**Hand-over note: metal gear micro servo**

I visited a maker of radio-control components. It runs its own lines and tooling for trays, horns and receivers, and sells to builders of model helicopters, cars and small robots. Plastic-geared servos strip in its customers' hands. It wants a metal gear micro servo that drops into its present parts, 100,000 a year.

**Must fit**
- Panel cut-out 23 x 12 mm, with the lead already attached. Two fixings 28 mm apart, M2 screws or 3.9 mm grommets.
- Horns with 20 teeth on 4.8 mm and an M2 centre screw. Links pull at 10 mm radius.
- Three-way receiver plug, 2.54 mm pitch, on at least 190 mm of lead.
- Pulses at 50 Hz: 1.5 ms is neutral, 0.4 ms more or less gives 40 degrees. Travel 90 degrees each way.

**Must do**
- At 6 V: 0.216 N m stalled and 600 degrees/s. A third of that torque for long spells.
- Run from 4.8 to 6 V and draw no more than 1.2 A stalled.
- Less than 1 degree of free play at the horn.
- Work from -20 to +60 °C. Indoor and fair-weather use; no sealing asked.

**Limits**
- 14 g with lead and plug.
- 35 mm long over the mount, 34 mm high in all, 21 mm below the mounting face.

**Money**
They will pay about 6 US dollars, so it must cost us under 4.50.

**Our side**
We work as any small-drives firm does: die casting, stamping, plastic and metal moulding, milling, turning, gear cutting down to module 0.3, heat treatment, grinding, plating, coil winding and electronics assembly. Suppliers cover magnets, springs, castings, motors, sensors, bearings, fasteners, cable and packaging.

## Design

**What the horn asks of the motor**

At 0.216 N m a link at 10 mm pulls with 21.6 N. The speed of 600 degrees/s is 100 rpm. Together they point to a small fast motor and a large reduction.

A bought brushed motor of 10 x 8 mm section gives 1.9 mN m at 1 A and runs free at 27,000 rpm on 6 V. With 5.6 ohm in the winding and about 0.4 in bridge and lead, stall current is 6 / 6 = 1.0 A, inside the 1.2 A allowed. A coreless motor would start faster, but the cost limit rules it out.

Allowing 0.05 mN m for the motor's own friction, a ratio of 204.7 and four meshes at about 90% each, the stall torque is 1.85 mN m x 204.7 x 0.66 = 0.25 N m. Running at 0.24 A, the motor should turn at about 21,600 rpm, and 21,600 / 204.7 x 6 = 633 degrees/s. A jammed horn can therefore see 0.25 N m, so the tooth loads below use that figure.

**Getting 205 to 1 into a 12 mm slot**

Our finest gear cutting is module 0.3. Three stages would need 5.9 to 1 each. Even on a 7-tooth pinion that is a 41-tooth wheel, 12.3 mm on its pitch circle and too wide for the slot. Four stages work: 26/7, 32/8, 32/8 and 31/9.

Laid flat on separate axes, their centre distances add up to 4.95 + 3 x 6.0 = 22.95 mm, which fills the 23 mm cut-out before any wheel rim is counted. I stack them on two axes instead. Gears 1 and 3 spin on a fixed pin, and gear 2 spins on the output's own axis, under the output gear. The last three stages share one 6.0 mm centre distance and the body stays 22.5 mm long. The price is height: the train stands 6.05 mm above its deck, and the wheels need controlled end float. With all float taken up, neighbouring wheels still clear by 0.15 mm.

The motor stands upright at the far end, so spur gears serve throughout. Lying down it would need a crown or bevel gear.

**Teeth this small**

Pinions of 7, 8 and 9 teeth would be undercut, so they take profile shifts of +0.6, +0.55 and +0.5, and the wheels take the opposite. That keeps the centre distances standard.

Forces grow towards the horn. The last mesh carries 0.25 N m / 4.65 mm = 54 N on a 2.0 mm face; the first carries under 2 N on 0.7 mm. Metals follow the load:

- Wheels 1 and 2 are brass, which cuts fast.
- Wheel 3 and the motor and second pinions are 42CrMo4 steel, cut from tempered bar.
- The third pinion is the same steel, hardened after cutting.
- The first pinion turns at 5,800 rpm on a steel pin, so it is phosphor bronze.

A hob cannot run out against a larger wheel, so each compound gear is two pieces. The pinion's teeth are turned down to stubs 0.04 mm larger than the wheel's plain bore, and they bite into it as a knurl at any angle.

**Holding the output shaft**

The link's pull lies above the case, so the upper support works hardest. A 5 x 8 x 2 mm ball bearing sits in the turret there. A plain hole in the cover would cost less, but wear there would let the horn rock.

A second ball bearing directly under the output wheel would not fit: wheel 3's rim passes 1.04 mm from the output axis. The position sensor's 1.3 mm hardened shaft gives the lower support. It rises through gear 2 into a socket in the output gear, where two sprung flats key it without play. A magnet and sensing chip would not wear, but would still need a lower bearing. The potentiometer does both jobs, which serves the price.

Its track covers about 210 degrees. A lug on the output gear meets the top cover at 97 degrees each way, past the 90 degrees of travel and before the track ends.

The output gear joins teeth, lug, spline and keyed socket in one piece of stainless steel 420. Machining it would take several set-ups, and the lug stands in the hob's way. At 100,000 a year metal injection moulding pays for its tool. Reaming, tapping, hardening and grinding the journal follow.

**A case in three layers**

Gears go in from above, motor and sensor from below. A middle case with a deck between them allows both, where a two-piece case would need the deck as an extra part. All three pieces are injection moulded in PA6-GF30, which keeps about half its dry stiffness at 60 °C and suits the volume. Walls are mostly 0.8 mm, with 0.5 degrees of draft on most outer faces.

The gear centres depend on the mouldings. The middle case's lip fits the top cover with 0.02 mm a side round the output axis, and the far end is left free by 0.15 mm so that the two do not fight. The axis seats need a position tolerance of 0.04 mm, so the mould pins are corrected after the first shots. A 40 K change moves a 6 mm centre by about 6 x 40 x 0.00003 = 0.007 mm along the glass fibres and at least twice that across them, so the meshes need testing cold and hot.

Four 1.2 x 20 mm screws pass through the lower pieces and form their own threads in the top cover.

**Board and lead**

The board lies across the bottom, under motor and sensor. The motor's two tabs and the sensor's three pins are soldered straight into it, so neither needs wires. It holds a small controller, a 3.3 V regulator that works from 4.8 V up, and a four-transistor bridge.

The lead must pass the cut-out with the servo. It leaves at the lower seam and folds into a channel about 1.8 mm deep down the end wall; the 1.2 mm cores lie inside it. A tongue on the middle case presses the lead over a rounded sill and squeezes it by 0.2 mm, which should take a tug before the solder does; a pull test must show it. I set the length at 215 mm; 28 AWG copper there and back adds only about 0.09 ohm.

**Building and opening it**

1. Press the pinion on the motor, then fit motor and sensor into the middle case from below, with adhesive.
2. Fit the board with its lead over tabs and pins, and solder from below.
3. Press in the gear pin. Add gears 1, 2 and 3, each already pressed together and gear 3 of the grade that suits the case and the output gear, then the output gear with its lug at mid-travel. Grease them.
4. Press the bearing into the top cover and lower it on.
5. Fit the bottom cover and screws, store neutral and scale against a gauge, and add the labels.

Four screws open the case, and the gears then lift out. Motor and sensor are glued and soldered, so they are not service parts.

**Check against the note**

- **Stall torque and speed:** 0.25 N m and 633 degrees/s worked out; to be tested, as both rest on assumed friction.
- **A third of the torque for long spells:** to be tested. Holding it takes about 0.31 A, or 0.31² x 5.6 = 0.54 W in the winding; moving against it takes more.
- **Stripped gears:** not shown yet. Tooth bending, the pressed wheels' grip and a run into the stop have to be worked out at a cold stall's 0.30 N m.
- **Supply:** 1.0 A stalled at room temperature. At -20 °C the winding falls to about 4.7 ohm and the current rises to 6 / 5.1 = 1.18 A, so the cold stall is to be tested, as is running at 4.8 V. To stay under 1.2 A, the motor must be bought with at least 5.5 ohm.
- **Pulses and travel:** the stops allow 90 degrees each way. The controller's code is still to be written and tested.
- **Free play under 1 degree:** about 0.8 worked out; to be tested. Backlash of 0.03 mm in every mesh would give 0.5 degrees at the horn, and with the play in the gear bores about 1. A closer train could bind in a moulded case, so only the last mesh is closed up, to 0.015 mm: that takes off 0.015 / 4.65 x 57.3 = 0.18 degrees and leaves about 0.8. An axis 0.02 mm off its place gives or takes 2 x 0.02 x tan 20° = 0.015 mm as well. The output gear's moulded teeth can be 0.3% off in size, or 0.014 mm at 4.65 mm radius, which gives or takes another 2 x 0.014 x tan 20° = 0.01 mm. To cover these 0.025 mm each way, the third pinion is made in five grades, 0.01 mm apart in tooth thickness, and matched to the measured centres of the case and the measured output gear. The last mesh then keeps 0.01 to 0.02 mm, and the upper end adds 0.005 / 4.65 x 57.3 = 0.06 degrees, which makes about 0.9. Free running and free play have to be tested at both ends of the tolerance.
- **Mass:** to be tested. The rating is 12.5 g, but the pieces alone come to about 12 g, and the lead and the board's components bring that close to 14 g. The rating must rise, and the lead lose its spare 25 mm if 14 g is passed.
- **Size:** met. 31.0 mm over the ears (limit 35), 30.3 mm high from the screw heads (34), 18.7 mm below the mounting face (21).
- **Cut-out, fixings, horn, plug:** met. The body is at most 22.6 x 11.6 mm with draft, for 23 x 12. The holes are 28 mm apart, the spline has 20 teeth on 4.8 mm and an M2 thread, and the plug three contacts at 2.54 mm. M2 screws used without grommets need washers, as their heads barely cover the 3.9 mm holes.
- **Lead:** met, 215 mm for at least 190.
- **Temperature:** to be tested. A stall at -20 °C can load the gears up to 18% above the 0.25 N m used here. At +60 °C the winding's 6.5 ohm leaves 0.22 N m, and a warm motor less than 0.216: the buyer must say if that will do, or a stronger motor is needed. No seals are fitted, as none were asked for.
- **Cost:** not costed; quotes must be added up against 4.50 dollars. The brushed motor, single ball bearing, double-duty sensor, moulded output gear and board joints without wires serve it.

A long stall at full current can burn the motor, and its 6 W could also burn fingers or the model round it. There is no separate overload cut-out, so the controller's code must cut back to a third of the torque when the sensor shows the horn stuck; how soon it must act has to be found in a stall test.

Still open: the sensor shaft is the most delicate support, at an estimated 500 MPa in a stall, and also takes any push on the horn. Its fatigue under the worst link pull has to be worked out, and a thicker shaft bought if it fails. Unpowered, only friction holds the horn. The case walls thin to 0.64 mm beside the motor and the largest wheels, and to about 0.4 mm at the bottom cover's rim, at the bearing's upper edge and between the motor and its nearest screws. Moulding trials must show that these fill and hold, or they must be thickened.

design.py (build123d, millimetres) builds the pieces and their assembly, and ends with product, the parts list, where each made piece names the folder of its shop programs. Its other words: bodies: what moves as one, the first standing still; joins: how the copies of a body hold; joints: a tree, each at 0 in the pose drawn; couples: gears, screws, belts and cables; cables: drawn only; order: each copy with the way it comes from, and how far; show: about six seconds of the product at work; yearly: how many are made in a year; spec: the ratings, loads, sizes and flows of such a product; drives: what moves each axis; tolerances: datums, sizes and fits that matter, by piece. Part 1 of 2:

FILE: design.py
"""CS-929MG: micro servo with metal gears, 0.216 N m and 600 deg/s at 6 V."""

import math
from collections import namedtuple

from build123d import *


# ---- Case, outside
LENGTH, WIDTH, CORNER_R = 22.5, 11.5, 1.0
DRAFT = 0.5
WALL = 0.8
BOTTOM_H, MIDDLE_H, TOP_H = 5.5, 11.5, 5.4
EDGE_R, SOFT_R, BASE_CHAMFER = 0.3, 0.15, 0.5
OUTPUT_X = -5.6
EAR_SPAN, EAR_Z, EAR_T, EAR_R = 31.0, 1.4, 2.0, 0.9
EAR_HOLE_D, EAR_HOLE_PITCH = 3.9, 28.0  # micro servo mount: two grommets or M2 screws beside a 23 x 12 cut-out
RIB_SPAN, RIB_W, RIB_H = 26.4, 1.6, 1.0
TURRET_D, TURRET_Z, BLEND_R = WIDTH - 0.04, 8.6, 0.6  # the turret runs out into the side walls
COLLAR_D, COLLAR_Z, SHAFT_HOLE_D = 8.8, 9.6, 5.3
LOBE_D, BOSS_D, BOSS_Z, BRIDGE_W = 6.0, 2.4, 9.8, 2.2
CHANNEL_W, CHANNEL_DEPTH, CHANNEL_R = 4.0, 1.9, 0.5
TONGUE_SETBACK, TONGUE_H = 0.5, 1.4
SILL_DRAFT, CLAMP_R, LEAD_SQUEEZE = 3, 0.3, 0.2  # the lead is gripped between the tongue and the top of the channel's back wall
LABEL_T, LABEL_PLAY = 0.1, 0.1
TOP_LABEL_X, TOP_LABEL_L, TOP_LABEL_W, TOP_LABEL_R = 7.1, 5.0, 9.2, 0.6
BASE_LABEL_L, BASE_LABEL_W = 10.0, 4.8

# ---- Case screws
SCREW_X, SCREW_Y = 9.9, 4.4
HEAD_D, HEAD_H, HEAD_SEAT, HEAD_RECESS_R = 2.0, 1.0, 0.7, 1.25
SCREW_D, SCREW_L, SCREW_PITCH, SCREW_THREAD_L = 1.2, 20.0, 0.4, 5.0
SCREW_HOLE_D, SCREW_PILOT_D, SCREW_PILOT_DEPTH, SCREW_BOSS_R = 1.3, 1.05, 4.4, 1.45

# ---- Gear train: 26/7 x 32/8 x 32/8 x 31/9 = 204.7 : 1
# Contact ratios are 1.22, 1.31, 1.31 and 1.37, and 1.11 at the least when tolerances and plays open the centres by 0.05.
# Flank pressures at the stall are 0.5, 0.6, 1.2 and 1.6 GPa, on wheels of brass, brass, tempered steel and hardened steel.
MODULE = 0.3
PRESSURE_ANGLE, ROOT_R = 20, 0.1
BACKLASH, LAST_BACKLASH = 0.03, 0.015  # a mesh, and the last mesh, which counts most at the horn; it comes off the wheel's teeth
Gear = namedtuple("Gear", "teeth shift tip_d backlash")
MOTOR_PINION, WHEEL_1 = Gear(7, 0.6, 2.95, 0), Gear(26, -0.6, 8.1, BACKLASH)
MID_PINION, MID_WHEEL = Gear(8, 0.55, 3.26, 0), Gear(32, -0.55, 9.92, BACKLASH)  # stages 2 and 3
LAST_PINION, OUTPUT_WHEEL = Gear(9, 0.5, 3.54, 0), Gear(31, -0.5, 9.65, LAST_BACKLASH)  # the pinion is the middle one of five grades, 0.01 apart in tooth thickness
PIN_X = OUTPUT_X + MODULE * (MID_PINION.teeth + MID_WHEEL.teeth) / 2
MOTOR_X = PIN_X + MODULE * (MOTOR_PINION.teeth + WHEEL_1.teeth) / 2
THIN_FACE, THIRD_FACE, OUTPUT_FACE = 0.7, 1.2, 2.0
END_PLAY, OUTPUT_PLAY, GEAR_2_PLAY = 0.15, 0.2, 0.1  # end float of gears 1 and 3, of the output, and of gear 2 under the output
TIP_GAP, FACE_GAP = 0.15, 0.1  # what stays clear round a wheel's rim, and over the output's faces, when the float is taken up
THRUST_D, THRUST_STEP = 1.9, 0.1  # the plain collar that gears 1 and 3 stand on
MID_HUB_D, LAST_HUB_D, HUB_BITE = 2.8, 3.1, 0.04  # a wheel's plain bore; the pinion's stub teeth are larger, and bite into it as a knurl
RUNNING_PLAY, SLOW_PLAY, CLOSE_PLAY, PRESS = 0.03, 0.02, 0.01, 0.01  # gears 1 and 2 on their axles, gear 3, shafts in bushes, and press fits
LEAD_IN, BORE_LEAD_IN, BREAK = 0.3, 0.15, 0.1  # the usual lead-in, what a pinion's thin rim allows, and a broken edge
PIN_D, PIN_L, PIN_SEAT, PIN_END_PLAY = 1.0, 10.0, 2.3, 0.5
MOTOR_PINION_L = 1.5

# ---- Heights above the upper seam: each wheel clears the next by its own end float and TIP_GAP
DECK_Z = -0.7
GEAR_1_Z = DECK_Z + THRUST_STEP
GEAR_2_Z = GEAR_1_Z + THRUST_STEP + THIN_FACE + END_PLAY + TIP_GAP
GEAR_3_Z = GEAR_2_Z + THIN_FACE + GEAR_2_PLAY + OUTPUT_PLAY + TIP_GAP - THRUST_STEP
OUTPUT_Z = GEAR_3_Z + THRUST_STEP + THIRD_FACE + END_PLAY + TIP_GAP
PINION_1_L = GEAR_3_Z - GEAR_1_Z
PINION_2_L = OUTPUT_Z - GEAR_2_PLAY - GEAR_2_Z
PINION_3_L = OUTPUT_Z + OUTPUT_FACE + OUTPUT_PLAY - GEAR_3_Z
BEARING_Z = 6.8
SPLINE_TOP_Z = 13.0

# ---- Output gear, bearing and stop
BEARING_BORE, BEARING_D, BEARING_W, BEARING_RING = 5.0, 8.0, 2.0, 0.45  # MR85, open
CRUSH_RIBS, CRUSH_RIB_R, CRUSH = 8, 0.2, 0.04  # ribs in the bearing's seat, and how far each is crushed
JOURNAL_D, JOURNAL_L, SHOULDER_D = 4.99, 2.2, 5.8
OUTPUT_L = SPLINE_TOP_Z - OUTPUT_Z
SHOULDER_L = BEARING_Z - OUTPUT_PLAY - OUTPUT_Z
SPLINE_TEETH, SPLINE_D, SPLINE_ROOT_D, SPLINE_END_R = 20, 4.8, 4.35, 0.6  # horn spline, 20 teeth on 4.8
GROOVE_W, GROOVE_FLOOR = 0.5, 0.2
HORN_SCREW_D, HORN_SCREW_PITCH, HORN_SINK_D = 2.0, 0.4, 2.4  # M2 horn screw
HORN_THREAD_L, HORN_DRILL_L = 4.0, 5.0
LUG_R, LUG_ANGLE = 4.95, 20
TRAVEL, STOP_ANGLE = 90, 97  # each way; the stop lies between the travel's end and the end of the sensor's track

# ---- Case, inside; the sizes hold for nylon that has taken up the air's moisture
FIT, LOWER_FIT, FREE_FIT = 0.02, 0.05, 0.15  # a side: the top cover's pilot, the bottom cover's register, and the free end of the upper lip
ROOM_W, ROOM_END_X = WIDTH - 2 * WALL, LENGTH / 2 - WALL
GEAR_ROOM_R = MID_WHEEL.tip_d / 2 + TIP_GAP
TURRET_ROOM_R, LOBE_ROOM_R = LUG_R + TIP_GAP, LOBE_D / 2 - WALL
CEILING_Z = TOP_H - LABEL_T - WALL
PILOT_H, UPPER_LIP_H, UPPER_LIP_T, WELL_END_X, WELL_R = GEAR_2_Z - TIP_GAP, 1.0, 0.7, 9.0, 2.5
LOWER_LIP_H, LOWER_LIP_T, LOWER_LIP_L, LOWER_LIP_X, END_LIP_W = 0.6, 0.35, 12.6, -2.1, 5.0
POCKET_DEPTH, POCKET_PLAY, CABLE_WALL, NOTCH_W, TONGUE_W = 3.5, 0.15, 1.4, 3.9, 3.7
PIN_BOSS_D, THRUST_BOSS_D, PIN_PAD_D = 2.4, 3.6, 2.4
LEG_X, LEG_T, LEG_Y = -0.2, 0.8, 3.9  # the legs and ledges that trap the board
LEDGE_XS, LEDGE_Y, BOARD_PLAY = (-7.0, LEG_X, 6.5), 4.05, 0.25

# ---- Motor, potentiometer and board
MOTOR_D, MOTOR_FLATS, MOTOR_CAN_L, MOTOR_CAP_L = 10.0, 8.0, 9.5, 2.0  # frame size M10
MOTOR_BOSS_D, MOTOR_BOSS_H, MOTOR_REAR_BOSS_H, MOTOR_SHAFT_D = 3.5, 0.7, 0.5, 1.0
MOTOR_TAB_Y, MOTOR_TAB_L, TAB_W, TAB_T = 3.0, 2.5, 0.8, 0.2
ARMATURE_D, ARMATURE_L, AIR_GAP, COMMUTATOR_D = 5.8, 7.5, 0.2, 2.0  # three poles
POT_D, POT_FLAT_X, POT_BACK_X, POT_H, POT_BUSH_D, POT_BUSH_H = 9.0, 3.5, -4.0, 4.0, 2.0, 1.7  # its two unequal flats key it
POT_SHAFT_D, POT_KEY_D, POT_KEY_FLATS, POT_SLIT, POT_SPREAD = 1.3, 1.2, 0.8, 0.2, 0.04
SOCKET_D, SOCKET_L, SOCKET_ROUND_L = POT_SHAFT_D + CLOSE_PLAY, 3.8, 2.4  # the shaft's socket in the output gear
POT_PIN_X, POT_PIN_PITCH, POT_PIN_L, POT_PIN_W, POT_PIN_T = 2.2, 2.54, 10.0, 0.7, 0.3  # its pins reach through the board
BOARD_L, BOARD_W, BOARD_T, BOARD_X, BOARD_Z, BOARD_CORNER = 18.0, 9.0, 0.8, 0.6, 2.3, 2.0
SOLDER_HOLE_D = 1.0
PAD_L, PAD_W, PAD_T = 6.0, 4.0, 0.6  # the motor's rear boss squeezes it by a third

# ---- Lead and plug
CORE_D = 1.2
LEAD_PAD_X, LEAD_PAD_PITCH = -6.0, 1.4
PLUG_L, PLUG_W, PLUG_T, PLUG_PITCH, PLUG_KEY = 14.0, 7.9, 2.6, 2.54, 0.6  # JR receiver plug
CRIMP_DEPTH, CRIMP_W, SOCKET_DEPTH, SOCKET_W, LATCH_L, LATCH_DEPTH = 1.5, 1.6, 6.0, 0.9, 2.5, 0.4  # for 0.64 square pins

# ---- Heights above the floor: the servo stands on its screw heads
BASE = HEAD_H - HEAD_SEAT
LOWER_SEAM = BASE + BOTTOM_H
UPPER_SEAM = LOWER_SEAM + MIDDLE_H
UNDER_DECK = UPPER_SEAM + DECK_Z - WALL
BOARD_TOP = BASE + BOARD_Z + BOARD_T

SCREW_SPOTS = [(i * SCREW_X, j * SCREW_Y) for i in (-1, 1) for j in (-1, 1)]
UP = (Align.CENTER, Align.CENTER, Align.MIN)
DOWN = (Align.CENTER, Align.CENTER, Align.MAX)


def lean(height, draft=DRAFT):
    """How far a drafted face leans over that height."""
    return height * math.tan(math.radians(draft))


# The centres of the two rounded edges that grip the lead: the tongue's, and the sill's on the channel's back wall
TONGUE_EDGE = Vector(CABLE_WALL - LENGTH / 2 - CLAMP_R, 0, LOWER_SEAM - TONGUE_H + CLAMP_R)
SILL_X = CHANNEL_DEPTH - LENGTH / 2 - lean(BOARD_Z + BOARD_T, SILL_DRAFT) + CLAMP_R
SILL_EDGE = Vector(SILL_X, 0, TONGUE_EDGE.Z - math.sqrt((CORE_D - LEAD_SQUEEZE + 2 * CLAMP_R) ** 2 - (SILL_X - TONGUE_EDGE.X) ** 2))


def level(z):
    return Plane.XY.offset(z)


def edges_at(part, z):
    return part.edges().filter_by(lambda edge: all(abs((edge @ t).Z - z) < 1e-3 for t in (0, 0.5, 1)))


def sector(radius, angle):
    """A sector about +x, with its tip at the origin."""
    with BuildSketch() as outline:
        with BuildLine():
            rim = CenterArc((0, 0), radius, -angle / 2, angle)
            Polyline(rim @ 1, (0, 0), rim @ 0)
        make_face()
    return outline.sketch


# ---------------------------------------------------------------- Case

def bottom_cover_skin():
    """The bottom cover's outside, with its lead channel and screw recesses."""
    channel_x = CHANNEL_DEPTH - LENGTH / 2
    with BuildPart() as skin:
        with BuildSketch(level(BOTTOM_H)):
            RectangleRounded(LENGTH, WIDTH, CORNER_R)
        extrude(amount=-BOTTOM_H, taper=DRAFT)
        chamfer(edges_at(skin, 0), BASE_CHAMFER)
        with BuildSketch():
            with Locations((channel_x, 0)):
                RectangleRounded(3 * CHANNEL_DEPTH, CHANNEL_W + lean(BOTTOM_H), CHANNEL_R, align=(Align.MAX, Align.CENTER))
        extrude(amount=BOTTOM_H, taper=DRAFT, mode=Mode.SUBTRACT)
        # the channel's back wall leans, so that the mould shuts on it above the sill
        with BuildSketch(Plane.XZ):
            Polygon((channel_x, 0), (0, 0), (0, BOTTOM_H), (channel_x - lean(BOTTOM_H, SILL_DRAFT), BOTTOM_H), align=None)
        extrude(amount=CHANNEL_W / 2 + BREAK, both=True)
        with BuildSketch():
            with GridLocations(2 * (SCREW_X + HEAD_RECESS_R), 2 * (SCREW_Y + HEAD_RECESS_R), 2, 2):
                RectangleRounded(4 * HEAD_RECESS_R, 4 * HEAD_RECESS_R, HEAD_RECESS_R)
        extrude(amount=HEAD_SEAT, mode=Mode.SUBTRACT)
    return skin.part


def make_bottom_cover():
    back_x = -LENGTH / 2 + CHANNEL_DEPTH + WALL - lean(BOTTOM_H)
    with BuildPart() as cover:
        add(bottom_cover_skin())
        # room for the board and the motor's brush cap
        with BuildSketch(level(BOTTOM_H)):
            with Locations(((back_x + ROOM_END_X) / 2, 0)):
                Rectangle(ROOM_END_X - back_x, ROOM_W)
            with Locations(*[(SCREW_X + SCREW_BOSS_R, j * (SCREW_Y + SCREW_BOSS_R)) for j in (-1, 1)]):
                RectangleRounded(4 * SCREW_BOSS_R, 4 * SCREW_BOSS_R, SCREW_BOSS_R, mode=Mode.SUBTRACT)
        extrude(amount=WALL - BOTTOM_H, taper=DRAFT, mode=Mode.SUBTRACT)
        fillet(edges_at(cover, WALL), EDGE_R)
        # rebates for the middle case's lips
        with Locations((LOWER_LIP_X, 0, BOTTOM_H)):
            Box(LOWER_LIP_L + 2 * LOWER_FIT, ROOM_W + 2 * (LOWER_LIP_T + LOWER_FIT), LOWER_LIP_H + BREAK, align=DOWN, mode=Mode.SUBTRACT)
        # notch for the lead, down to the sill's rounded edge
        with BuildSketch(Plane.XZ):
            with Locations((back_x, SILL_EDGE.Z - BASE)):
                Rectangle(2 * CHANNEL_DEPTH, BOTTOM_H, align=(Align.CENTER, Align.MIN))
            with Locations((SILL_X - CLAMP_R, SILL_EDGE.Z + CLAMP_R - BASE)):
                RectangleRounded(2 * CHANNEL_DEPTH, WALL, CLAMP_R, align=(Align.MIN, Align.MAX), mode=Mode.SUBTRACT)
        extrude(amount=NOTCH_W / 2, both=True, mode=Mode.SUBTRACT)
        # ledges under the board
        with Locations(*[(x, j * (LEDGE_Y + ROOM_W / 2) / 2, WALL) for x in LEDGE_XS for j in (-1, 1)]):
            Box(LEG_T, ROOM_W / 2 - LEDGE_Y, BOARD_Z - BOARD_PLAY - WALL, align=UP)
        with Locations(*SCREW_SPOTS):
            Cylinder(SCREW_HOLE_D / 2, BOTTOM_H, align=UP, mode=Mode.SUBTRACT)
    return cover.part


def gear_room(inset=0.0, short=0.0):
    """The top cover's mouth, which the middle case's lip fills; the lip stops short at the far end."""
    with BuildSketch() as room:
        with Locations((OUTPUT_X, 0)):
            Rectangle(ROOM_END_X - short - OUTPUT_X, ROOM_W - 2 * inset, align=(Align.MIN, Align.CENTER))
            Circle(GEAR_ROOM_R - inset)
        with Locations(*[(SCREW_X + SCREW_BOSS_R, j * (SCREW_Y + SCREW_BOSS_R)) for j in (-1, 1)]):
            RectangleRounded(4 * SCREW_BOSS_R + 2 * short, 4 * SCREW_BOSS_R + 2 * short, SCREW_BOSS_R + short, mode=Mode.SUBTRACT)
    return room.sketch


def middle_case_skin():
    """The middle case as seen from outside and from above: walls, lip and gear deck."""
    deck = MIDDLE_H + DECK_Z
    with BuildPart() as skin:
        with BuildSketch():
            RectangleRounded(LENGTH + lean(MIDDLE_H), WIDTH + lean(MIDDLE_H), CORNER_R + lean(MIDDLE_H) / 2)  # true size halfway up
        extrude(amount=MIDDLE_H, taper=DRAFT)
        # the lip's round end centres the top cover on the output, and its sides clock it; past wheel 2 it rises and leads the cover in
        with BuildSketch(level(MIDDLE_H)):
            add(gear_room(FIT, FREE_FIT))
        extrude(amount=UPPER_LIP_H)
        chamfer(edges_at(skin, MIDDLE_H + UPPER_LIP_H), LEAD_IN)
        with Locations((OUTPUT_X + GEAR_ROOM_R * 2 / 3, 0, MIDDLE_H + PILOT_H)):
            Box(LENGTH, WIDTH, UPPER_LIP_H, align=(Align.MAX, Align.CENTER, Align.MIN), mode=Mode.SUBTRACT)
        chamfer(edges_at(skin, MIDDLE_H + PILOT_H).filter_by(GeomType.CIRCLE), BREAK)
        # the deck lies sunk inside the lip
        with BuildSketch(level(deck)):
            with Locations(((OUTPUT_X + WELL_END_X - WELL_R) / 2, 0)):
                RectangleRounded(WELL_END_X - OUTPUT_X + WELL_R, ROOM_W - 2 * UPPER_LIP_T, WELL_R)
            with Locations((OUTPUT_X, 0)):
                Circle(GEAR_ROOM_R - UPPER_LIP_T)
        extrude(amount=UPPER_LIP_H - DECK_Z, mode=Mode.SUBTRACT)
        fillet(edges_at(skin, deck), SOFT_R)
        # thrust faces for gears 1 and 2, and the gear pin's seat; the pin is also shut in between this blind hole and the top cover's
        with Locations((OUTPUT_X, 0, deck)):
            Cylinder(THRUST_BOSS_D / 2, GEAR_2_Z - DECK_Z, align=UP)
        with Locations((PIN_X, 0, deck)):
            Cylinder(PIN_PAD_D / 2, THRUST_STEP, align=UP)
        with BuildSketch(level(deck + THRUST_STEP)), Locations((PIN_X, 0)):  # the pin crushes three flats
            Circle((PIN_D - PRESS) / 2)
            RegularPolygon(PIN_D / 2 - CRUSH, 3, major_radius=False, mode=Mode.INTERSECT)
        extrude(amount=-PIN_SEAT, mode=Mode.SUBTRACT)
        with Locations((PIN_X, 0, deck + THRUST_STEP)):
            Cone(PIN_D / 2 - BREAK, PIN_D / 2 + BORE_LEAD_IN, 2 * BORE_LEAD_IN + BREAK, align=DOWN, mode=Mode.SUBTRACT)
    return skin.part


def make_middle_case():
    under_deck = UNDER_DECK - LOWER_SEAM
    mouth = under_deck - POCKET_DEPTH
    end_x = -LENGTH / 2 + CABLE_WALL
    motor_play = POCKET_PLAY + 2 * lean(under_deck)
    pot_play = POCKET_PLAY + 2 * lean(POCKET_DEPTH)
    web_from, web_to = OUTPUT_X + POT_FLAT_X + WALL, MOTOR_X - MOTOR_FLATS / 2 - WALL
    core_y = ROOM_W / 2 - BREAK
    with BuildPart() as case:
        add(middle_case_skin())
        # room under the potentiometer
        with BuildSketch():
            with Locations(((end_x + MOTOR_X) / 2, 0)):
                Rectangle(MOTOR_X - end_x, ROOM_W)
            with Locations(*[(-SCREW_X - SCREW_BOSS_R, j * (SCREW_Y + SCREW_BOSS_R)) for j in (-1, 1)]):
                RectangleRounded(4 * SCREW_BOSS_R, 4 * SCREW_BOSS_R, SCREW_BOSS_R, mode=Mode.SUBTRACT)
        extrude(amount=mouth, taper=DRAFT, mode=Mode.SUBTRACT)
        # motor pocket, keyed by the can's flats
        with BuildSketch():
            with Locations((MOTOR_X, 0)):
                Circle((MOTOR_D + motor_play) / 2)
                Rectangle(MOTOR_FLATS + motor_play, WIDTH, mode=Mode.INTERSECT)
        extrude(amount=under_deck, taper=DRAFT, mode=Mode.SUBTRACT)
        # potentiometer pocket, keyed by its flats
        with BuildSketch(level(mouth)):
            with Locations((OUTPUT_X, 0)):
                Circle((POT_D + pot_play) / 2)
            with Locations((OUTPUT_X + (POT_FLAT_X + POT_BACK_X) / 2, 0)):
                Rectangle(POT_FLAT_X - POT_BACK_X + pot_play, WIDTH, mode=Mode.INTERSECT)
        extrude(amount=POCKET_DEPTH, taper=DRAFT, mode=Mode.SUBTRACT)
        fillet(edges_at(case, under_deck), EDGE_R)
        # the web between the pockets is cored out beside the gear pin's boss; the cores flare at 45 degrees along the pockets
        pot_y = OUTPUT_X - web_from + (POT_D / 2 + WALL) * math.sqrt(2)
        motor_y = web_to - MOTOR_X + (MOTOR_D / 2 + WALL) * math.sqrt(2)
        core = [(web_from, PIN_BOSS_D / 2), (web_to, PIN_BOSS_D / 2), (web_to, motor_y), (web_to + core_y - motor_y, core_y),
                (web_from - core_y + pot_y, core_y), (web_from, pot_y)]
        with BuildSketch(level(mouth)) as cores:
            for j in (-1, 1):
                Polygon(*[(x, j * y) for x, y in core[::j]], align=None)
            chamfer([v for v in cores.vertices() if abs(v.Y) > LEG_Y], WALL / 2)
        extrude(amount=POCKET_DEPTH, taper=DRAFT, mode=Mode.SUBTRACT)
        # pilots of motor and potentiometer: push fits, so that neither sits off its centre
        with Locations((MOTOR_X, 0, under_deck)):
            Cylinder((MOTOR_BOSS_D - FIT) / 2, WALL, align=UP, mode=Mode.SUBTRACT)
        with Locations((OUTPUT_X, 0, under_deck)):
            Cylinder((POT_BUSH_D - FIT) / 2, WALL + GEAR_2_Z - DECK_Z, align=UP, mode=Mode.SUBTRACT)
        chamfer([e for e in edges_at(case, under_deck) if e.is_closed], LEAD_IN)
        # lips that set the bottom cover
        with Locations((LOWER_LIP_X, 0)):
            Box(LOWER_LIP_L, ROOM_W + 2 * LOWER_LIP_T, LOWER_LIP_H, align=DOWN)
        with Locations((ROOM_END_X - LOWER_FIT, 0)):
            Box(WALL + BREAK, END_LIP_W, LOWER_LIP_H, align=(Align.MAX, Align.CENTER, Align.MAX))
        chamfer(edges_at(case, -LOWER_LIP_H), BORE_LEAD_IN)
        with Locations((LOWER_LIP_X, 0)):
            Box(LOWER_LIP_L, ROOM_W, LOWER_LIP_H, align=DOWN, mode=Mode.SUBTRACT)
        # tongue that bends the lead down over the bottom cover's sill
        with BuildSketch(Plane.XZ) as tongue:
            with Locations((end_x, 0)):
                Rectangle(CABLE_WALL - TONGUE_SETBACK, TONGUE_H, align=Align.MAX)
            fillet(tongue.vertices().group_by(Axis.Y)[0], CLAMP_R)
        extrude(amount=TONGUE_W / 2, both=True)
        # legs that the board seats on
        with BuildSketch(level(under_deck)):
            with Locations(*[(LEG_X, j * (LEG_Y + ROOM_W / 2 + LOWER_LIP_T) / 2) for j in (-1, 1)]):
                Rectangle(LEG_T + 2 * lean(POCKET_DEPTH), ROOM_W / 2 + LOWER_LIP_T - LEG_Y + 2 * lean(POCKET_DEPTH))
        extrude(amount=-under_deck, taper=DRAFT)
        with Locations(*[(LEG_X, j * (LEG_Y + ROOM_W / 2) / 2) for j in (-1, 1)]):
            Box(LEG_T - 2 * lean(mouth), ROOM_W / 2 - LEG_Y - 2 * lean(mouth), LOWER_SEAM - BOARD_TOP, align=DOWN)
        with GridLocations(0, ROOM_W, 1, 2), Locations((LEG_X, 0)):
            Box(LEG_T - 2 * lean(mouth), LOWER_LIP_T, LOWER_LIP_H, align=DOWN)
        with Locations(*SCREW_SPOTS):
            Cone(SCREW_HOLE_D / 2 + lean(MIDDLE_H), SCREW_HOLE_D / 2, MIDDLE_H, align=UP, mode=Mode.SUBTRACT)
    return case.part


def top_cover_skin():
    """The top cover's outside: ears, ribs, turret, collar, lobe, pin boss and label recess."""
    ear_top = EAR_Z + EAR_T
    with BuildPart() as skin:
        with BuildSketch(level(EAR_Z)):
            RectangleRounded(EAR_SPAN, WIDTH, EAR_R)
            with GridLocations(EAR_HOLE_PITCH, 0, 2, 1):
                Circle(EAR_HOLE_D / 2, mode=Mode.SUBTRACT)
        extrude(amount=EAR_T, taper=DRAFT)
        fillet(edges_at(skin, ear_top), SOFT_R)
        with BuildSketch(level(EAR_Z)):
            with GridLocations(0, WIDTH - RIB_W, 1, 2):
                SlotOverall(RIB_SPAN, RIB_W)
        extrude(amount=EAR_T + RIB_H, taper=DRAFT)
        fillet(edges_at(skin, ear_top + RIB_H), SOFT_R)
        with BuildSketch(level(EAR_Z)) as plan:
            RectangleRounded(LENGTH, WIDTH, CORNER_R)
        extrude(amount=TOP_H - EAR_Z, taper=DRAFT)
        extrude(plan.sketch, amount=-EAR_Z)
        fillet(edges_at(skin, TOP_H), EDGE_R)
        with BuildSketch(level(EAR_Z)) as turret:
            with Locations((OUTPUT_X, 0)):
                Circle(TURRET_D / 2)
            with Locations((PIN_X, 0)):
                Circle(LOBE_D / 2)
            fillet([v for v in turret.vertices() if abs(v.Y) > BREAK], BLEND_R)
        extrude(amount=TURRET_Z - EAR_Z, taper=DRAFT)
        fillet(edges_at(skin, TURRET_Z), EDGE_R)
        with BuildSketch(level(TURRET_Z)):
            with Locations((OUTPUT_X, 0)):
                Circle(COLLAR_D / 2)
            with Locations(((OUTPUT_X + PIN_X) / 2, 0)):
                Rectangle(PIN_X - OUTPUT_X, BRIDGE_W)
        extrude(amount=COLLAR_Z - TURRET_Z)
        fillet(edges_at(skin, COLLAR_Z), SOFT_R)
        with Locations((PIN_X, 0, TURRET_Z)):
            Cylinder(BOSS_D / 2, BOSS_Z - TURRET_Z, align=UP)
        fillet(edges_at(skin, BOSS_Z), SOFT_R)
        with BuildSketch(level(TOP_H)):
            with Locations((TOP_LABEL_X, 0)):
                RectangleRounded(TOP_LABEL_L + 2 * LABEL_PLAY, TOP_LABEL_W + 2 * LABEL_PLAY, TOP_LABEL_R + LABEL_PLAY)
        extrude(amount=-LABEL_T, mode=Mode.SUBTRACT)
    return skin.part


def make_top_cover():
    wheels_top = OUTPUT_Z + OUTPUT_FACE + OUTPUT_PLAY + FACE_GAP
    wheel_room_r = TURRET_ROOM_R - lean(wheels_top)
    wide_top = OUTPUT_Z + LEAD_IN
    pinion_top = GEAR_3_Z + PINION_3_L + END_PLAY
    seat_r, seat_top = (BEARING_D + FIT) / 2, BEARING_Z + BEARING_W
    way_r = seat_r + 2 * FIT
    pin_top = GEAR_1_Z - PIN_SEAT + PIN_L
    with BuildPart() as cover:
        add(top_cover_skin())
        # gear room: widest round wheels 2 and 3
        with BuildSketch():
            add(gear_room())
            with Locations((OUTPUT_X, 0)):
                Rectangle(LENGTH, ROOM_W, align=(Align.MIN, Align.CENTER), mode=Mode.INTERSECT)
        extrude(amount=CEILING_Z, mode=Mode.SUBTRACT)
        fillet(edges_at(cover, CEILING_Z), EDGE_R)
        with Locations((OUTPUT_X, 0), (PIN_X, 0)):
            Cone(GEAR_ROOM_R, GEAR_ROOM_R - lean(wide_top), wide_top, align=UP, mode=Mode.SUBTRACT)
        with Locations((OUTPUT_X, 0)):
            Cone(TURRET_ROOM_R, wheel_room_r, wheels_top, align=UP, mode=Mode.SUBTRACT)
        with Locations((PIN_X, 0)):
            Cylinder(LOBE_ROOM_R, pinion_top, align=UP, mode=Mode.SUBTRACT)
        # the stop lug's way ends at a radial shoulder each side
        with BuildSketch(level(wheels_top)):
            with Locations((OUTPUT_X, 0)):
                Circle(wheel_room_r)
                add(sector(WIDTH, 360 - 2 * STOP_ANGLE - LUG_ANGLE), mode=Mode.SUBTRACT)
        extrude(amount=BEARING_Z - wheels_top, mode=Mode.SUBTRACT)
        # MR85 seat with its crush ribs; its shoulder touches the outer ring only, and the output gear's shoulder shuts the bearing in
        with BuildSketch(Plane.XZ.shift_origin((OUTPUT_X, 0, 0))):
            Polygon((0, wheels_top), (way_r + BORE_LEAD_IN, wheels_top), (way_r, wheels_top + BORE_LEAD_IN), (way_r, BEARING_Z), (seat_r, BEARING_Z + LEAD_IN),
                    (seat_r, seat_top), (seat_r - BEARING_RING, seat_top), (seat_r - BEARING_RING, seat_top + FACE_GAP),
                    (SHAFT_HOLE_D / 2, seat_top + FACE_GAP), (SHAFT_HOLE_D / 2, COLLAR_Z), (0, COLLAR_Z), align=None)
        revolve(axis=Axis((OUTPUT_X, 0, 0), (0, 0, 1)), mode=Mode.SUBTRACT)
        with Locations((OUTPUT_X, 0, BEARING_Z + BREAK)), PolarLocations(BEARING_D / 2 - CRUSH + CRUSH_RIB_R, CRUSH_RIBS, 180 / CRUSH_RIBS):
            Cone(CRUSH_RIB_R - BREAK, CRUSH_RIB_R, LEAD_IN, align=UP)
            with Locations((0, 0, LEAD_IN)):
                Cylinder(CRUSH_RIB_R, BEARING_W - BREAK - LEAD_IN, align=UP)
        # the lobe is cored out round the gear pin's boss
        with BuildSketch(level(pinion_top)):
            with Locations((PIN_X, 0)):
                Circle(LOBE_ROOM_R)
                Circle(PIN_BOSS_D / 2, mode=Mode.SUBTRACT)
            with Locations((OUTPUT_X, 0)):
                Circle(TURRET_D / 2, mode=Mode.SUBTRACT)
        extrude(amount=TURRET_Z - WALL - pinion_top, mode=Mode.SUBTRACT)
        with Locations(Location((PIN_X, 0, pinion_top), (180, 0, 0))):
            CounterSinkHole(PIN_D / 2, PIN_D / 2 + LEAD_IN, pin_top + PIN_END_PLAY - pinion_top, 60)
        with Locations(*[Location(spot + (0,), (180, 0, 0)) for spot in SCREW_SPOTS]):
            CounterSinkHole(SCREW_PILOT_D / 2, SCREW_HOLE_D / 2, SCREW_PILOT_DEPTH, 60)
    return cover.part


def make_top_label():
    with BuildPart() as label:
        with BuildSketch():
            RectangleRounded(TOP_LABEL_L, TOP_LABEL_W, TOP_LABEL_R)
        extrude(amount=LABEL_T)
    return label.part


def make_base_label():
    with BuildPart() as label:
        with BuildSketch():
            RectangleRounded(BASE_LABEL_L, BASE_LABEL_W, SOFT_R)
        extrude(amount=LABEL_T)
    return label.part


# ---------------------------------------------------------------- Gears

def flank(gear, r, side, tooth=0):
    """The point at radius r on one side (-1, 1) of an involute tooth; tooth 0 lies on +x."""
    alpha = math.radians(PRESSURE_ANGLE)
    phi = math.acos(min(1, MODULE * gear.teeth / 2 * math.cos(alpha) / r))
    half_tooth = (math.pi / 2 + 2 * gear.shift * math.tan(alpha) - gear.backlash / MODULE) / gear.teeth
    angle = side * (half_tooth + math.tan(alpha) - alpha - math.tan(phi) + phi) + tooth * math.tau / gear.teeth
    return r * math.cos(angle), r * math.sin(angle)


def toothed(gear):
    """A gear's outline."""
    pitch_r, tip_r = MODULE * gear.teeth / 2, gear.tip_d / 2
    base_r, root_r = pitch_r * math.cos(math.radians(PRESSURE_ANGLE)), pitch_r - MODULE * (1.25 - gear.shift)
    radii = [base_r + (tip_r - base_r) * (k / 4) ** 1.5 for k in range(5)]
    with BuildLine() as tooth:
        for side in (-1, 1):
            Spline(*[flank(gear, r, side) for r in radii])
        ThreePointArc(flank(gear, tip_r, -1), (tip_r, 0), flank(gear, tip_r, 1))
        gap = Polyline(flank(gear, base_r, 1), flank(gear, root_r, 1), flank(gear, root_r, -1, 1), flank(gear, base_r, -1, 1), mode=Mode.PRIVATE)
        add(Wire(gap.edges()).fillet_2d(ROOT_R, gap.vertices().sort_by_distance((0, 0, 0))[:2]))
    with BuildSketch() as outline:
        make_face([edge.rotate(Axis.Z, k * 360 / gear.teeth) for k in range(gear.teeth) for edge in tooth.edges()])
    return outline.sketch


def wheel(gear, face, bore):
    outline = toothed(gear)
    with BuildPart() as blank:
        extrude(outline, amount=face, dir=(0, 0, 1))
        with Locations((0, 0, face)):
            CounterSinkHole(bore / 2, bore / 2 + BREAK, face, 90)
    return blank.part


def pinion_profile(gear, hub_d, wheel_face, collar):
    """Radius and height from a pinion's lower end: its thrust collar, if it has one, and the stub teeth with their lead-in."""
    hub_r, shoulder, lead_in = (hub_d + HUB_BITE) / 2, collar + wheel_face, LEAD_IN - BREAK
    thrust = [(THRUST_D / 2, 0), (THRUST_D / 2, collar)] if collar else []
    return [*thrust, (hub_r - lead_in, collar), (hub_r, collar + lead_in), (hub_r, shoulder), (gear.tip_d / 2, shoulder)]


def pinion(gear, length, bore, profile):
    outline = toothed(gear)
    with BuildPart() as blank:
        with BuildSketch(Plane.XZ):
            Polygon((bore / 2, BORE_LEAD_IN), (bore / 2 + BORE_LEAD_IN, 0), *profile[:-1], (gear.tip_d, profile[-1][1]), (gear.tip_d, length), (bore / 2, length), align=None)
        revolve(axis=Axis.Z)
        extrude(outline, amount=length, dir=(0, 0, 1), mode=Mode.INTERSECT)
    return blank.part


PINION_0 = MOTOR_PINION, MOTOR_PINION_L, MOTOR_SHAFT_D - PRESS, [(MOTOR_PINION.tip_d / 2, 0)]
PINION_1 = MID_PINION, PINION_1_L, PIN_D + RUNNING_PLAY, pinion_profile(MID_PINION, MID_HUB_D, THIN_FACE, THRUST_STEP)
PINION_2 = MID_PINION, PINION_2_L, POT_SHAFT_D + RUNNING_PLAY, pinion_profile(MID_PINION, MID_HUB_D, THIN_FACE, 0)
PINION_3 = LAST_PINION, PINION_3_L, PIN_D + SLOW_PLAY, pinion_profile(LAST_PINION, LAST_HUB_D, THIRD_FACE, THRUST_STEP)


def make_motor_pinion():
    return pinion(*PINION_0)


def make_wheel_1():
    return wheel(WHEEL_1, THIN_FACE, MID_HUB_D)


def make_wheel_2():
    return wheel(MID_WHEEL, THIN_FACE, MID_HUB_D)


def make_wheel_3():
    return wheel(MID_WHEEL, THIRD_FACE, LAST_HUB_D)


def make_pinion_1():
    return pinion(*PINION_1)


def make_pinion_2():
    return pinion(*PINION_2)


def make_pinion_3():
    return pinion(*PINION_3)


def make_output_gear():
    """Moulded in metal, with its teeth, stop lug, serration and keyed socket."""
    journal_top, spline_r, socket_r = SHOULDER_L + JOURNAL_L, SPLINE_D / 2, SOCKET_D / 2
    spline_z = journal_top + LEAD_IN
    taper = lean(OUTPUT_L - spline_z)
    teeth = toothed(OUTPUT_WHEEL)
    with BuildPart() as groove:
        for z, inset in ((spline_z, 0), (OUTPUT_L, taper)):
            with BuildSketch(level(z)), Locations((SPLINE_ROOT_D / 2 - inset, 0)):
                Trapezoid(2 * GROOVE_W - GROOVE_FLOOR, SPLINE_D - SPLINE_ROOT_D, math.degrees(math.atan2(SPLINE_D - SPLINE_ROOT_D, GROOVE_W - GROOVE_FLOOR)),
                          rotation=90, align=(Align.CENTER, Align.MAX))
        loft()
    with BuildPart() as gear:
        # bearing shoulder, journal with its lead-in, and the spline with its rounded end
        with BuildSketch(Plane.XZ) as shaft:
            Polygon((0, 0), (SHOULDER_D / 2, 0), (SHOULDER_D / 2, SHOULDER_L), (JOURNAL_D / 2, SHOULDER_L), (JOURNAL_D / 2, journal_top),
                    (spline_r, spline_z), (spline_r - taper, OUTPUT_L), (0, OUTPUT_L), align=None)
            fillet(shaft.vertices().group_by(Axis.Y)[-1].sort_by(Axis.X)[-1], SPLINE_END_R)
        revolve(axis=Axis.Z)
        with PolarLocations(0, SPLINE_TEETH):
            add(groove.part, mode=Mode.SUBTRACT)
        # output wheel, and the stop lug on it, opposite the mesh at neutral
        extrude(teeth, amount=OUTPUT_FACE, dir=(0, 0, 1))
        with BuildSketch(level(OUTPUT_FACE)):
            add(sector(LUG_R, LUG_ANGLE), rotation=180)
        extrude(amount=SHOULDER_L - FACE_GAP - OUTPUT_FACE)
        # horn screw's thread
        with Locations((0, 0, OUTPUT_L)):
            CounterSinkHole(HORN_SCREW_D / 2, HORN_SINK_D / 2, HORN_THREAD_L, 90)
            Hole((HORN_SCREW_D - HORN_SCREW_PITCH) / 2, HORN_DRILL_L)
        # socket for the potentiometer's shaft: the long round takes the side load, a funnel leads to the flats, and the floor takes the thrust
        with BuildSketch(Plane.XZ):
            Polygon((0, 0), (socket_r + BORE_LEAD_IN, 0), (socket_r, BORE_LEAD_IN), (socket_r, SOCKET_ROUND_L), (0, SOCKET_ROUND_L + socket_r), align=None)
        revolve(axis=Axis.Z, mode=Mode.SUBTRACT)
        with BuildSketch():
            Circle(POT_KEY_D / 2 + FIT)
            Rectangle(POT_KEY_FLATS, POT_D, mode=Mode.INTERSECT)
        extrude(amount=SOCKET_L, mode=Mode.SUBTRACT)
    return gear.part


# ---------------------------------------------------------------- Board

def make_control_board():
    """Parts stand on the upper face; the board is fitted with that face down."""
    with BuildPart() as board:
        with BuildSketch() as outline:
            with Locations((BOARD_X, 0)):
                Rectangle(BOARD_L, BOARD_W)
            chamfer(outline.vertices().group_by(Axis.X)[-1], BOARD_CORNER)
            with Locations((MOTOR_X, MOTOR_TAB_Y), (MOTOR_X, -MOTOR_TAB_Y), *[(OUTPUT_X + POT_PIN_X, j * POT_PIN_PITCH) for j in (-1, 0, 1)]):
                Circle(SOLDER_HOLE_D / 2, mode=Mode.SUBTRACT)
        extrude(amount=BOARD_T)
    return board.part


def make_insulating_pad():
    with BuildPart() as pad:
        with BuildSketch():
            RectangleRounded(PAD_L, PAD_W, CHANNEL_R)
        extrude(amount=PAD_T)
    return pad.part


# ---------------------------------------------------------------- Bought parts

def make_motor_can():
    """The front face lies on z = 0, the can below it."""
    body_l = MOTOR_CAN_L + MOTOR_CAP_L
    with BuildPart() as can:
        for size, length in ((0, MOTOR_CAN_L), (2 * EDGE_R, body_l)):  # steel can, then the brush cap
            with BuildSketch():
                Circle((MOTOR_D - size) / 2)
                Rectangle(MOTOR_FLATS - size, MOTOR_D, mode=Mode.INTERSECT)
            extrude(amount=-length)
        fillet(edges_at(can, 0), EDGE_R)
        Cylinder(MOTOR_BOSS_D / 2, MOTOR_BOSS_H, align=UP)
        with Locations((0, 0, -body_l)):
            Cylinder(MOTOR_BOSS_D / 2, MOTOR_REAR_BOSS_H, align=DOWN)
            with GridLocations(0, 2 * MOTOR_TAB_Y, 1, 2):
                Box(TAB_W, TAB_T, MOTOR_TAB_L, align=DOWN)
        with Locations((0, 0, MOTOR_BOSS_H)):
            Cylinder((MOTOR_SHAFT_D + CLOSE_PLAY) / 2, body_l + MOTOR_BOSS_H, align=DOWN, mode=Mode.SUBTRACT)
        with Locations((0, 0, -WALL)):  # bore of the magnets
            Cylinder(ARMATURE_D / 2 + AIR_GAP, body_l - 2 * WALL, align=DOWN, mode=Mode.SUBTRACT)
    return can.part


def make_motor_rotor():
    with BuildPart() as rotor:
        with Locations((0, 0, WALL + MOTOR_PINION_L)):
            Cylinder(MOTOR_SHAFT_D / 2, WALL + MOTOR_PINION_L + MOTOR_CAN_L + MOTOR_CAP_L, align=DOWN)
        chamfer(rotor.edges().filter_by(GeomType.CIRCLE), BORE_LEAD_IN)
        with BuildSketch(level(-WALL - AIR_GAP)):
            Circle(ARMATURE_D / 2)
            with PolarLocations(ARMATURE_D / 2, 3):
                Rectangle(ARMATURE_D / 2, 3 * AIR_GAP, mode=Mode.SUBTRACT)
        extrude(amount=-ARMATURE_L)
        with Locations((0, 0, WALL + AIR_GAP - MOTOR_CAN_L - MOTOR_CAP_L)):
            Cylinder(COMMUTATOR_D / 2, ARMATURE_L, align=UP)
    return rotor.part


def make_potentiometer_body():
    """The seating face lies on z = 0, the body below it."""
    with BuildPart() as body:
        with BuildSketch():
            Circle(POT_D / 2)
            with Locations(((POT_FLAT_X + POT_BACK_X) / 2, 0)):
                Rectangle(POT_FLAT_X - POT_BACK_X, POT_D, mode=Mode.INTERSECT)
        extrude(amount=-POT_H)
        chamfer(edges_at(body, 0), LEAD_IN)
        Cylinder(POT_BUSH_D / 2, POT_BUSH_H, align=UP)
        with Locations(*[(POT_PIN_X, j * POT_PIN_PITCH, -POT_H) for j in (-1, 0, 1)]):
            Box(POT_PIN_T, POT_PIN_W, POT_PIN_L, align=DOWN)
        chamfer(edges_at(body, -POT_H - POT_PIN_L).filter_by(Axis.X), LEAD_IN)
        with Locations((0, 0, POT_BUSH_H)):
            Cylinder((POT_SHAFT_D + CLOSE_PLAY) / 2, POT_BUSH_H + POT_H - WALL, align=DOWN, mode=Mode.SUBTRACT)
    return body.part


def make_potentiometer_shaft():
    """The output gear stands on its tip. The flatted end is slit and spread, so that it springs against its socket without play."""
    socket_z = UPPER_SEAM + OUTPUT_Z - UNDER_DECK
    key_z, tip_z, flat = socket_z + SOCKET_ROUND_L - BREAK, socket_z + SOCKET_L, POT_KEY_FLATS / 2
    with BuildPart() as shaft:
        with BuildSketch(Plane.XZ):
            Polygon((0, WALL - POT_H), (POT_SHAFT_D / 2, WALL - POT_H), (POT_SHAFT_D / 2, key_z - LEAD_IN), (POT_KEY_D / 2, key_z),
                    (POT_KEY_D / 2, tip_z - LEAD_IN), (POT_KEY_D / 2 - BORE_LEAD_IN, tip_z), (0, tip_z), align=None)
        revolve(axis=Axis.Z)
        with BuildSketch(Plane.XZ):
            Polygon((flat, key_z), (POT_SHAFT_D, key_z), (POT_SHAFT_D, tip_z), (flat - BREAK, tip_z), (flat + POT_SPREAD / 2, tip_z - LEAD_IN), align=None)
            mirror(about=Plane.YZ)
            with Locations((0, key_z - LEAD_IN)):
                Rectangle(POT_SLIT, SOCKET_L, align=(Align.CENTER, Align.MIN))
        extrude(amount=POT_SHAFT_D, both=True, mode=Mode.SUBTRACT)
    return shaft.part


def ring(bore, outside):
    with BuildPart() as race:
        with BuildSketch():
            Circle(outside / 2)
            Circle(bore / 2, mode=Mode.SUBTRACT)
        extrude(amount=BEARING_W)
        chamfer(race.edges().filter_by(GeomType.CIRCLE), BREAK)
    return race.part


def make_bearing_inner_ring():
    return ring(BEARING_BORE, BEARING_BORE + 2 * BEARING_RING)


def make_bearing_outer_ring():
    return ring(BEARING_BORE + 2 * BEARING_RING + 2 * SLOW_PLAY, BEARING_D)


def make_gear_pin():
    with BuildPart() as pin:
        Cylinder(PIN_D / 2, PIN_L, align=UP)
        chamfer(pin.edges().filter_by(GeomType.CIRCLE), BORE_LEAD_IN)
    return pin.part


def make_case_screw():
    """The head bears on z = 0, the shank points down."""
    with BuildPart() as screw:
        Cylinder(HEAD_D / 2, HEAD_H, align=UP)
        fillet(edges_at(screw, HEAD_H), HEAD_H / 2)
        Cylinder(SCREW_D / 2, SCREW_L, align=DOWN)
        chamfer(edges_at(screw, -SCREW_L), EDGE_R)
        for plane in (Plane.XZ, Plane.YZ):  # cross recess, size 0
            with BuildSketch(plane):
                Polygon((-0.7, HEAD_H), (-0.2, EDGE_R), (0.2, EDGE_R), (0.7, HEAD_H), align=None)
            extrude(amount=SOFT_R, both=True, mode=Mode.SUBTRACT)
    return screw.part


def make_plug():
    """The lead enters at x = 0; two bevels key the plug in the receiver."""
    with BuildPart() as plug:
        with BuildSketch(Plane.YZ) as section:
            Rectangle(PLUG_W, PLUG_T, align=(Align.CENTER, Align.MIN))
            chamfer(section.vertices().group_by(Axis.Y)[0], PLUG_KEY)
        extrude(amount=PLUG_L)
        for j in (-1, 0, 1):  # each contact: wire entry, pin entry and latch window
            with Locations((0, j * PLUG_PITCH, PLUG_T / 2)):
                Box(2 * CRIMP_DEPTH, CRIMP_W, CRIMP_W, mode=Mode.SUBTRACT)
            with Locations((PLUG_L, j * PLUG_PITCH, PLUG_T / 2)):
                Box(2 * SOCKET_DEPTH, SOCKET_W, SOCKET_W, mode=Mode.SUBTRACT)
            with Locations((PLUG_L / 2, j * PLUG_PITCH, PLUG_T)):
                Box(LATCH_L, CRIMP_W, 2 * LATCH_DEPTH, mode=Mode.SUBTRACT)
    return plug.part


# ---------------------------------------------------------------- Wiring

LEAD_Z, ON_FLOOR = BOARD_TOP + CORE_D / 2, CORE_D / 2
GRIP = (TONGUE_EDGE + SILL_EDGE) / 2
GRIP_SLOPE = (TONGUE_EDGE - SILL_EDGE).get_angle(Vector(0, 0, 1))
PLUG_X, PLUG_Y = -63, -1.8

COIL_X, COIL_R, COIL_STEP, COIL_EIGHTHS = -73, 10, 0.5, 14
COIL_Y = PLUG_Y + COIL_R + COIL_EIGHTHS * COIL_STEP


def coil_station(eighth):
    radius, angle = COIL_R + eighth * COIL_STEP, 45 * eighth
    z = ON_FLOOR + (CORE_D if eighth in (7, 8) else 0)
    return COIL_X + radius * math.cos(math.radians(angle)), COIL_Y + radius * math.sin(math.radians(angle)), z, angle + 90, 0, 0, CORE_D


# The lead's middle from the board to the plug, 215 long outside the case: x, y, z, heading, climb, roll, pitch of the cores
LEAD_WAY = [
    (LEAD_PAD_X, 0, LEAD_Z, 180, 0, 0, LEAD_PAD_PITCH),
    (SILL_X + WALL / 2, 0, SILL_EDGE.Z + CLAMP_R + CORE_D / 2, 180, 0, 0, CORE_D),
    (GRIP.X, 0, GRIP.Z, 180, -GRIP_SLOPE, 0, CORE_D),
    (-LENGTH / 2, 0, 3.4, 180, -12, 0, CORE_D),
    (-15.5, 0.1, 2.5, 177, -12, 22, CORE_D),
    (-27, 1.2, 1.3, 173, -4, 18, CORE_D),
    (-42, 4, ON_FLOOR, 165, 0, 0, CORE_D),
    *[coil_station(eighth) for eighth in range(COIL_EIGHTHS + 1)],
    (PLUG_X, PLUG_Y, PLUG_T / 2, 0, 0, 0, PLUG_PITCH),
    (PLUG_X + CRIMP_DEPTH, PLUG_Y, PLUG_T / 2, 0, 0, 0, PLUG_PITCH),
]


def lead_core(side):
    """The way of one core of the flat lead: -1 brown, 0 red, 1 orange."""
    way = []
    for x, y, z, heading, climb, roll, pitch in LEAD_WAY:
        frame = Plane(Pos(x, y, z) * Rot(Z=heading) * Rot(Y=-climb) * Rot(X=roll))
        way.append(["case", list(frame.origin + frame.y_dir * side * pitch), list(frame.x_dir)])
    return way


def on_deck(x, z, turn=0):
    """A place above the upper seam."""
    return Location((x, 0, UPPER_SEAM + z), turn)


HALF_TOOTH = 180 / MID_PINION.teeth  # gears 1 and 2 stand turned by this, into mesh

if __name__ == "__main__":
    case_screw = make_case_screw()
    assembly = Compound(children=[
        Location((0, 0, LOWER_SEAM)) * make_middle_case(),  # Middle case-1
        Location((0, 0, BASE)) * make_bottom_cover(),  # Bottom cover-1
        on_deck(0, 0) * make_top_cover(),  # Top cover-1
        *[Location((x, y, BASE + HEAD_SEAT), (180, 0, 0)) * case_screw for x, y in SCREW_SPOTS],  # Case screw
        Location((MOTOR_X, 0, UNDER_DECK)) * make_motor_can(),  # Motor can-1
        Location((MOTOR_X, 0, UNDER_DECK)) * make_motor_rotor(),  # Motor rotor-1
        on_deck(MOTOR_X, DECK_Z, -HALF_TOOTH * WHEEL_1.teeth / MOTOR_PINION.teeth) * make_motor_pinion(),  # Motor pinion-1
        on_deck(PIN_X, GEAR_1_Z - PIN_SEAT) * make_gear_pin(),  # Gear pin-1
        on_deck(PIN_X, GEAR_1_Z, HALF_TOOTH) * make_pinion_1(),  # First pinion-1
        on_deck(PIN_X, GEAR_1_Z + THRUST_STEP, HALF_TOOTH) * make_wheel_1(),  # First wheel-1
        on_deck(OUTPUT_X, GEAR_2_Z, HALF_TOOTH) * make_pinion_2(),  # Second pinion-1
        on_deck(OUTPUT_X, GEAR_2_Z, HALF_TOOTH) * make_wheel_2(),  # Second wheel-1
        on_deck(PIN_X, GEAR_3_Z) * make_pinion_3(),  # Third pinion-1
        on_deck(PIN_X, GEAR_3_Z + THRUST_STEP) * make_wheel_3(),  # Third wheel-1
        on_deck(OUTPUT_X, OUTPUT_Z) * make_output_gear(),  # Output gear-1
        on_deck(OUTPUT_X, BEARING_Z) * make_bearing_inner_ring(),  # Bearing inner ring-1
        on_deck(OUTPUT_X, BEARING_Z) * make_bearing_outer_ring(),  # Bearing outer ring-1
        Location((OUTPUT_X, 0, UNDER_DECK)) * make_potentiometer_body(),  # Potentiometer body-1
        Location((OUTPUT_X, 0, UNDER_DECK)) * make_potentiometer_shaft(),  # Potentiometer shaft-1
        Location((0, 0, BOARD_TOP), (180, 0, 0)) * make_control_board(),  # Control board-1
        Location((MOTOR_X, 0, BOARD_TOP)) * make_insulating_pad(),  # Insulating pad-1
        on_deck(TOP_LABEL_X, TOP_H - LABEL_T) * make_top_label(),  # Top label-1
        Location((0, 0, BASE - LABEL_T)) * make_base_label(),  # Base label-1
        Location((PLUG_X, PLUG_Y, 0)) * make_plug(),  # Plug-1
    ])

MOTOR = "brushed DC motor M10, 10 x 8 x 12, shaft 1, 6 V, 5.6 ohm, 27000 rpm, 1.9 mN m at 1 A"
POTENTIOMETER = "servo potentiometer 5 kohm, 9 mm, 210 deg, two-finger wiper, brass bush, 10 mm board pins, hardened shaft 1.3 with a slit two-flat end"
BEARING = "ball bearing MR85, 5 x 8 x 2"
CASE = {"material": "PA6-GF30", "finish": "#2c2e30 plastic"}
BRASS = {"material": "brass C360", "finish": "brass"}
BRONZE = {"material": "phosphor bronze", "finish": "bronze"}  # gear 1 runs at 5800 rpm on the steel pin
STEEL = {"material": "alloy steel 42CrMo4", "finish": "steel"}  # the bar comes quenched and tempered to 30 HRC; the gears run in grease
ABOVE, BELOW = [0, 0, 1], [0, 0, -1]
STALL_TORQUE = 0.216
SEAT_SIZE, SEAT_POSITION = [-0.035, 0.035], 0.04


def hinge(name, x):
    return {"name": name, "type": "hinge", "on": "case", "moves": name, "at": [x, 0, UPPER_SEAM], "axis": [0, 0, 1]}


product = {
    "name": "CS-929MG metal gear micro servo",
    "yearly": 100000,
    "pieces": {
        "Middle case": {"folder": "middle_case", **CASE},
        "Bottom cover": {"folder": "bottom_cover", **CASE},
        "Top cover": {"folder": "top_cover", **CASE},
        "Motor pinion": {"folder": "motor_pinion", **STEEL},
        "First wheel": {"folder": "first_wheel", **BRASS},
        "Second wheel": {"folder": "second_wheel", **BRASS},
        "Third wheel": {"folder": "third_wheel", **STEEL},
        "First pinion": {"folder": "first_pinion", **BRONZE},
        "Second pinion": {"folder": "second_pinion", **STEEL},
        "Third pinion": {"folder": "third_pinion", **STEEL},
        "Output gear": {"folder": "output_gear", "material": "stainless steel 420", "finish": "polished stainless steel"},
        "Control board": {"folder": "control_board", "material": "FR4", "finish": "green"},
        "Insulating pad": {"folder": "insulating_pad", "material": "foam", "finish": "grey foam"},
        "Top label": {"folder": "top_label", "material": "PET", "finish": "#222224 plastic"},
        "Base label": {"folder": "base_label", "material": "PET", "finish": "white plastic"},
        "Case screw": {"bought": "thread-forming screw PA1.2 x 20, cross recess pan head", "material": "steel", "finish": "blackened steel",
                       "threads": [{"male": True, "d": SCREW_D, "pitch": -SCREW_PITCH, "from": [0, 0, SCREW_THREAD_L - SCREW_L], "to": [0, 0, -SCREW_L]}]},
        "Motor can": {"bought": MOTOR, "material": "steel", "finish": "zinc steel", "grams": 2.2},
        "Motor rotor": {"bought": MOTOR, "material": "steel", "finish": "steel", "grams": 1.0},
        "Potentiometer body": {"bought": POTENTIOMETER, "material": "PBT-GF30", "finish": "#4fae5a plastic", "grams": 0.4},
        "Potentiometer shaft": {"bought": POTENTIOMETER, "material": "stainless steel 420", "finish": "steel", "grams": 0.1},
        "Bearing inner ring": {"bought": BEARING, "material": "bearing steel 100Cr6", "finish": "steel", "grams": 0.1},
        "Bearing outer ring": {"bought": BEARING, "material": "bearing steel 100Cr6", "finish": "steel", "grams": 0.2},
        "Gear pin": {"bought": "hardened dowel pin 1 x 10, ground, ISO 8734", "material": "bearing steel 100Cr6", "finish": "steel"},
        "Plug": {"bought": "JR servo plug, DC power and signal, 6 V 3 A, 3 crimp contacts at 2.54 mm", "material": "PA6", "finish": "black plastic", "grams": 0.45},
    },
    "bodies": {
        "case": ["Middle case-1"],
        "output": ["Output gear-1", "Bearing inner ring-1", "Potentiometer shaft-1"],  # the ring is a slip fit, the shaft is keyed by its sprung flats
        "gear 3": ["Third pinion-1", "Third wheel-1"],
        "gear 2": ["Second pinion-1", "Second wheel-1"],
        "gear 1": ["First pinion-1", "First wheel-1"],
        "rotor": ["Motor rotor-1", "Motor pinion-1"],
    },
    "joins": [
        ["Motor pinion-1", "Motor rotor-1", "press"],  # the tempered steel stretches by 1% at its bore, a tenth of what it bears
        ["First wheel-1", "First pinion-1", "press"],
        ["Second wheel-1", "Second pinion-1", "press"],
        ["Third wheel-1", "Third pinion-1", "press"],
        ["Gear pin-1", "Middle case-1", "press"],
        ["Bearing outer ring-1", "Top cover-1", "press"],
        ["Motor can-1", "Middle case-1", "glue"],
        ["Potentiometer body-1", "Middle case-1", "glue"],
        ["Control board-1", "Motor can-1", "solder"],  # at the motor's two tabs
        ["Control board-1", "Potentiometer body-1", "solder"],  # at its three pins
        ["Insulating pad-1", "Control board-1", "glue"],
        ["Top label-1", "Top cover-1", "glue"],
        ["Base label-1", "Bottom cover-1", "glue"],
    ],
    "joints": [
        {**hinge("output", OUTPUT_X), "range": [-TRAVEL, TRAVEL]},  # as far as the pulses command; the stop lug lands 7 deg further
        hinge("gear 3", PIN_X), hinge("gear 2", OUTPUT_X), hinge("gear 1", PIN_X), hinge("rotor", MOTOR_X),
    ],
    "couples": [
        {"follows": "gear 3", "drive": "output", "ratio": -OUTPUT_WHEEL.teeth / LAST_PINION.teeth, "between": ["Third pinion-1", "Output gear-1"]},
        {"follows": "gear 2", "drive": "gear 3", "ratio": -MID_WHEEL.teeth / MID_PINION.teeth, "between": ["Second pinion-1", "Third wheel-1"]},
        {"follows": "gear 1", "drive": "gear 2", "ratio": -MID_WHEEL.teeth / MID_PINION.teeth, "between": ["First pinion-1", "Second wheel-1"]},
        {"follows": "rotor", "drive": "gear 1", "ratio": -WHEEL_1.teeth / MOTOR_PINION.teeth, "between": ["Motor pinion-1", "First wheel-1"]},
    ],
    # Motor, bridge and lead have 6 ohm. At 6 V: 1.85 mN m x 204.7 x 66% = 0.25 N m stalled, and 21600 rpm at 0.24 A / 204.7 = 633 deg/s.
    # At 4.8 V: 0.197 N m and 500 deg/s.
    "drives": [{"joint": "output", "by": ["Motor can-1", "Motor rotor-1"], "rated": STALL_TORQUE / 3, "peak": STALL_TORQUE, "speed": 600, "brake": False}],
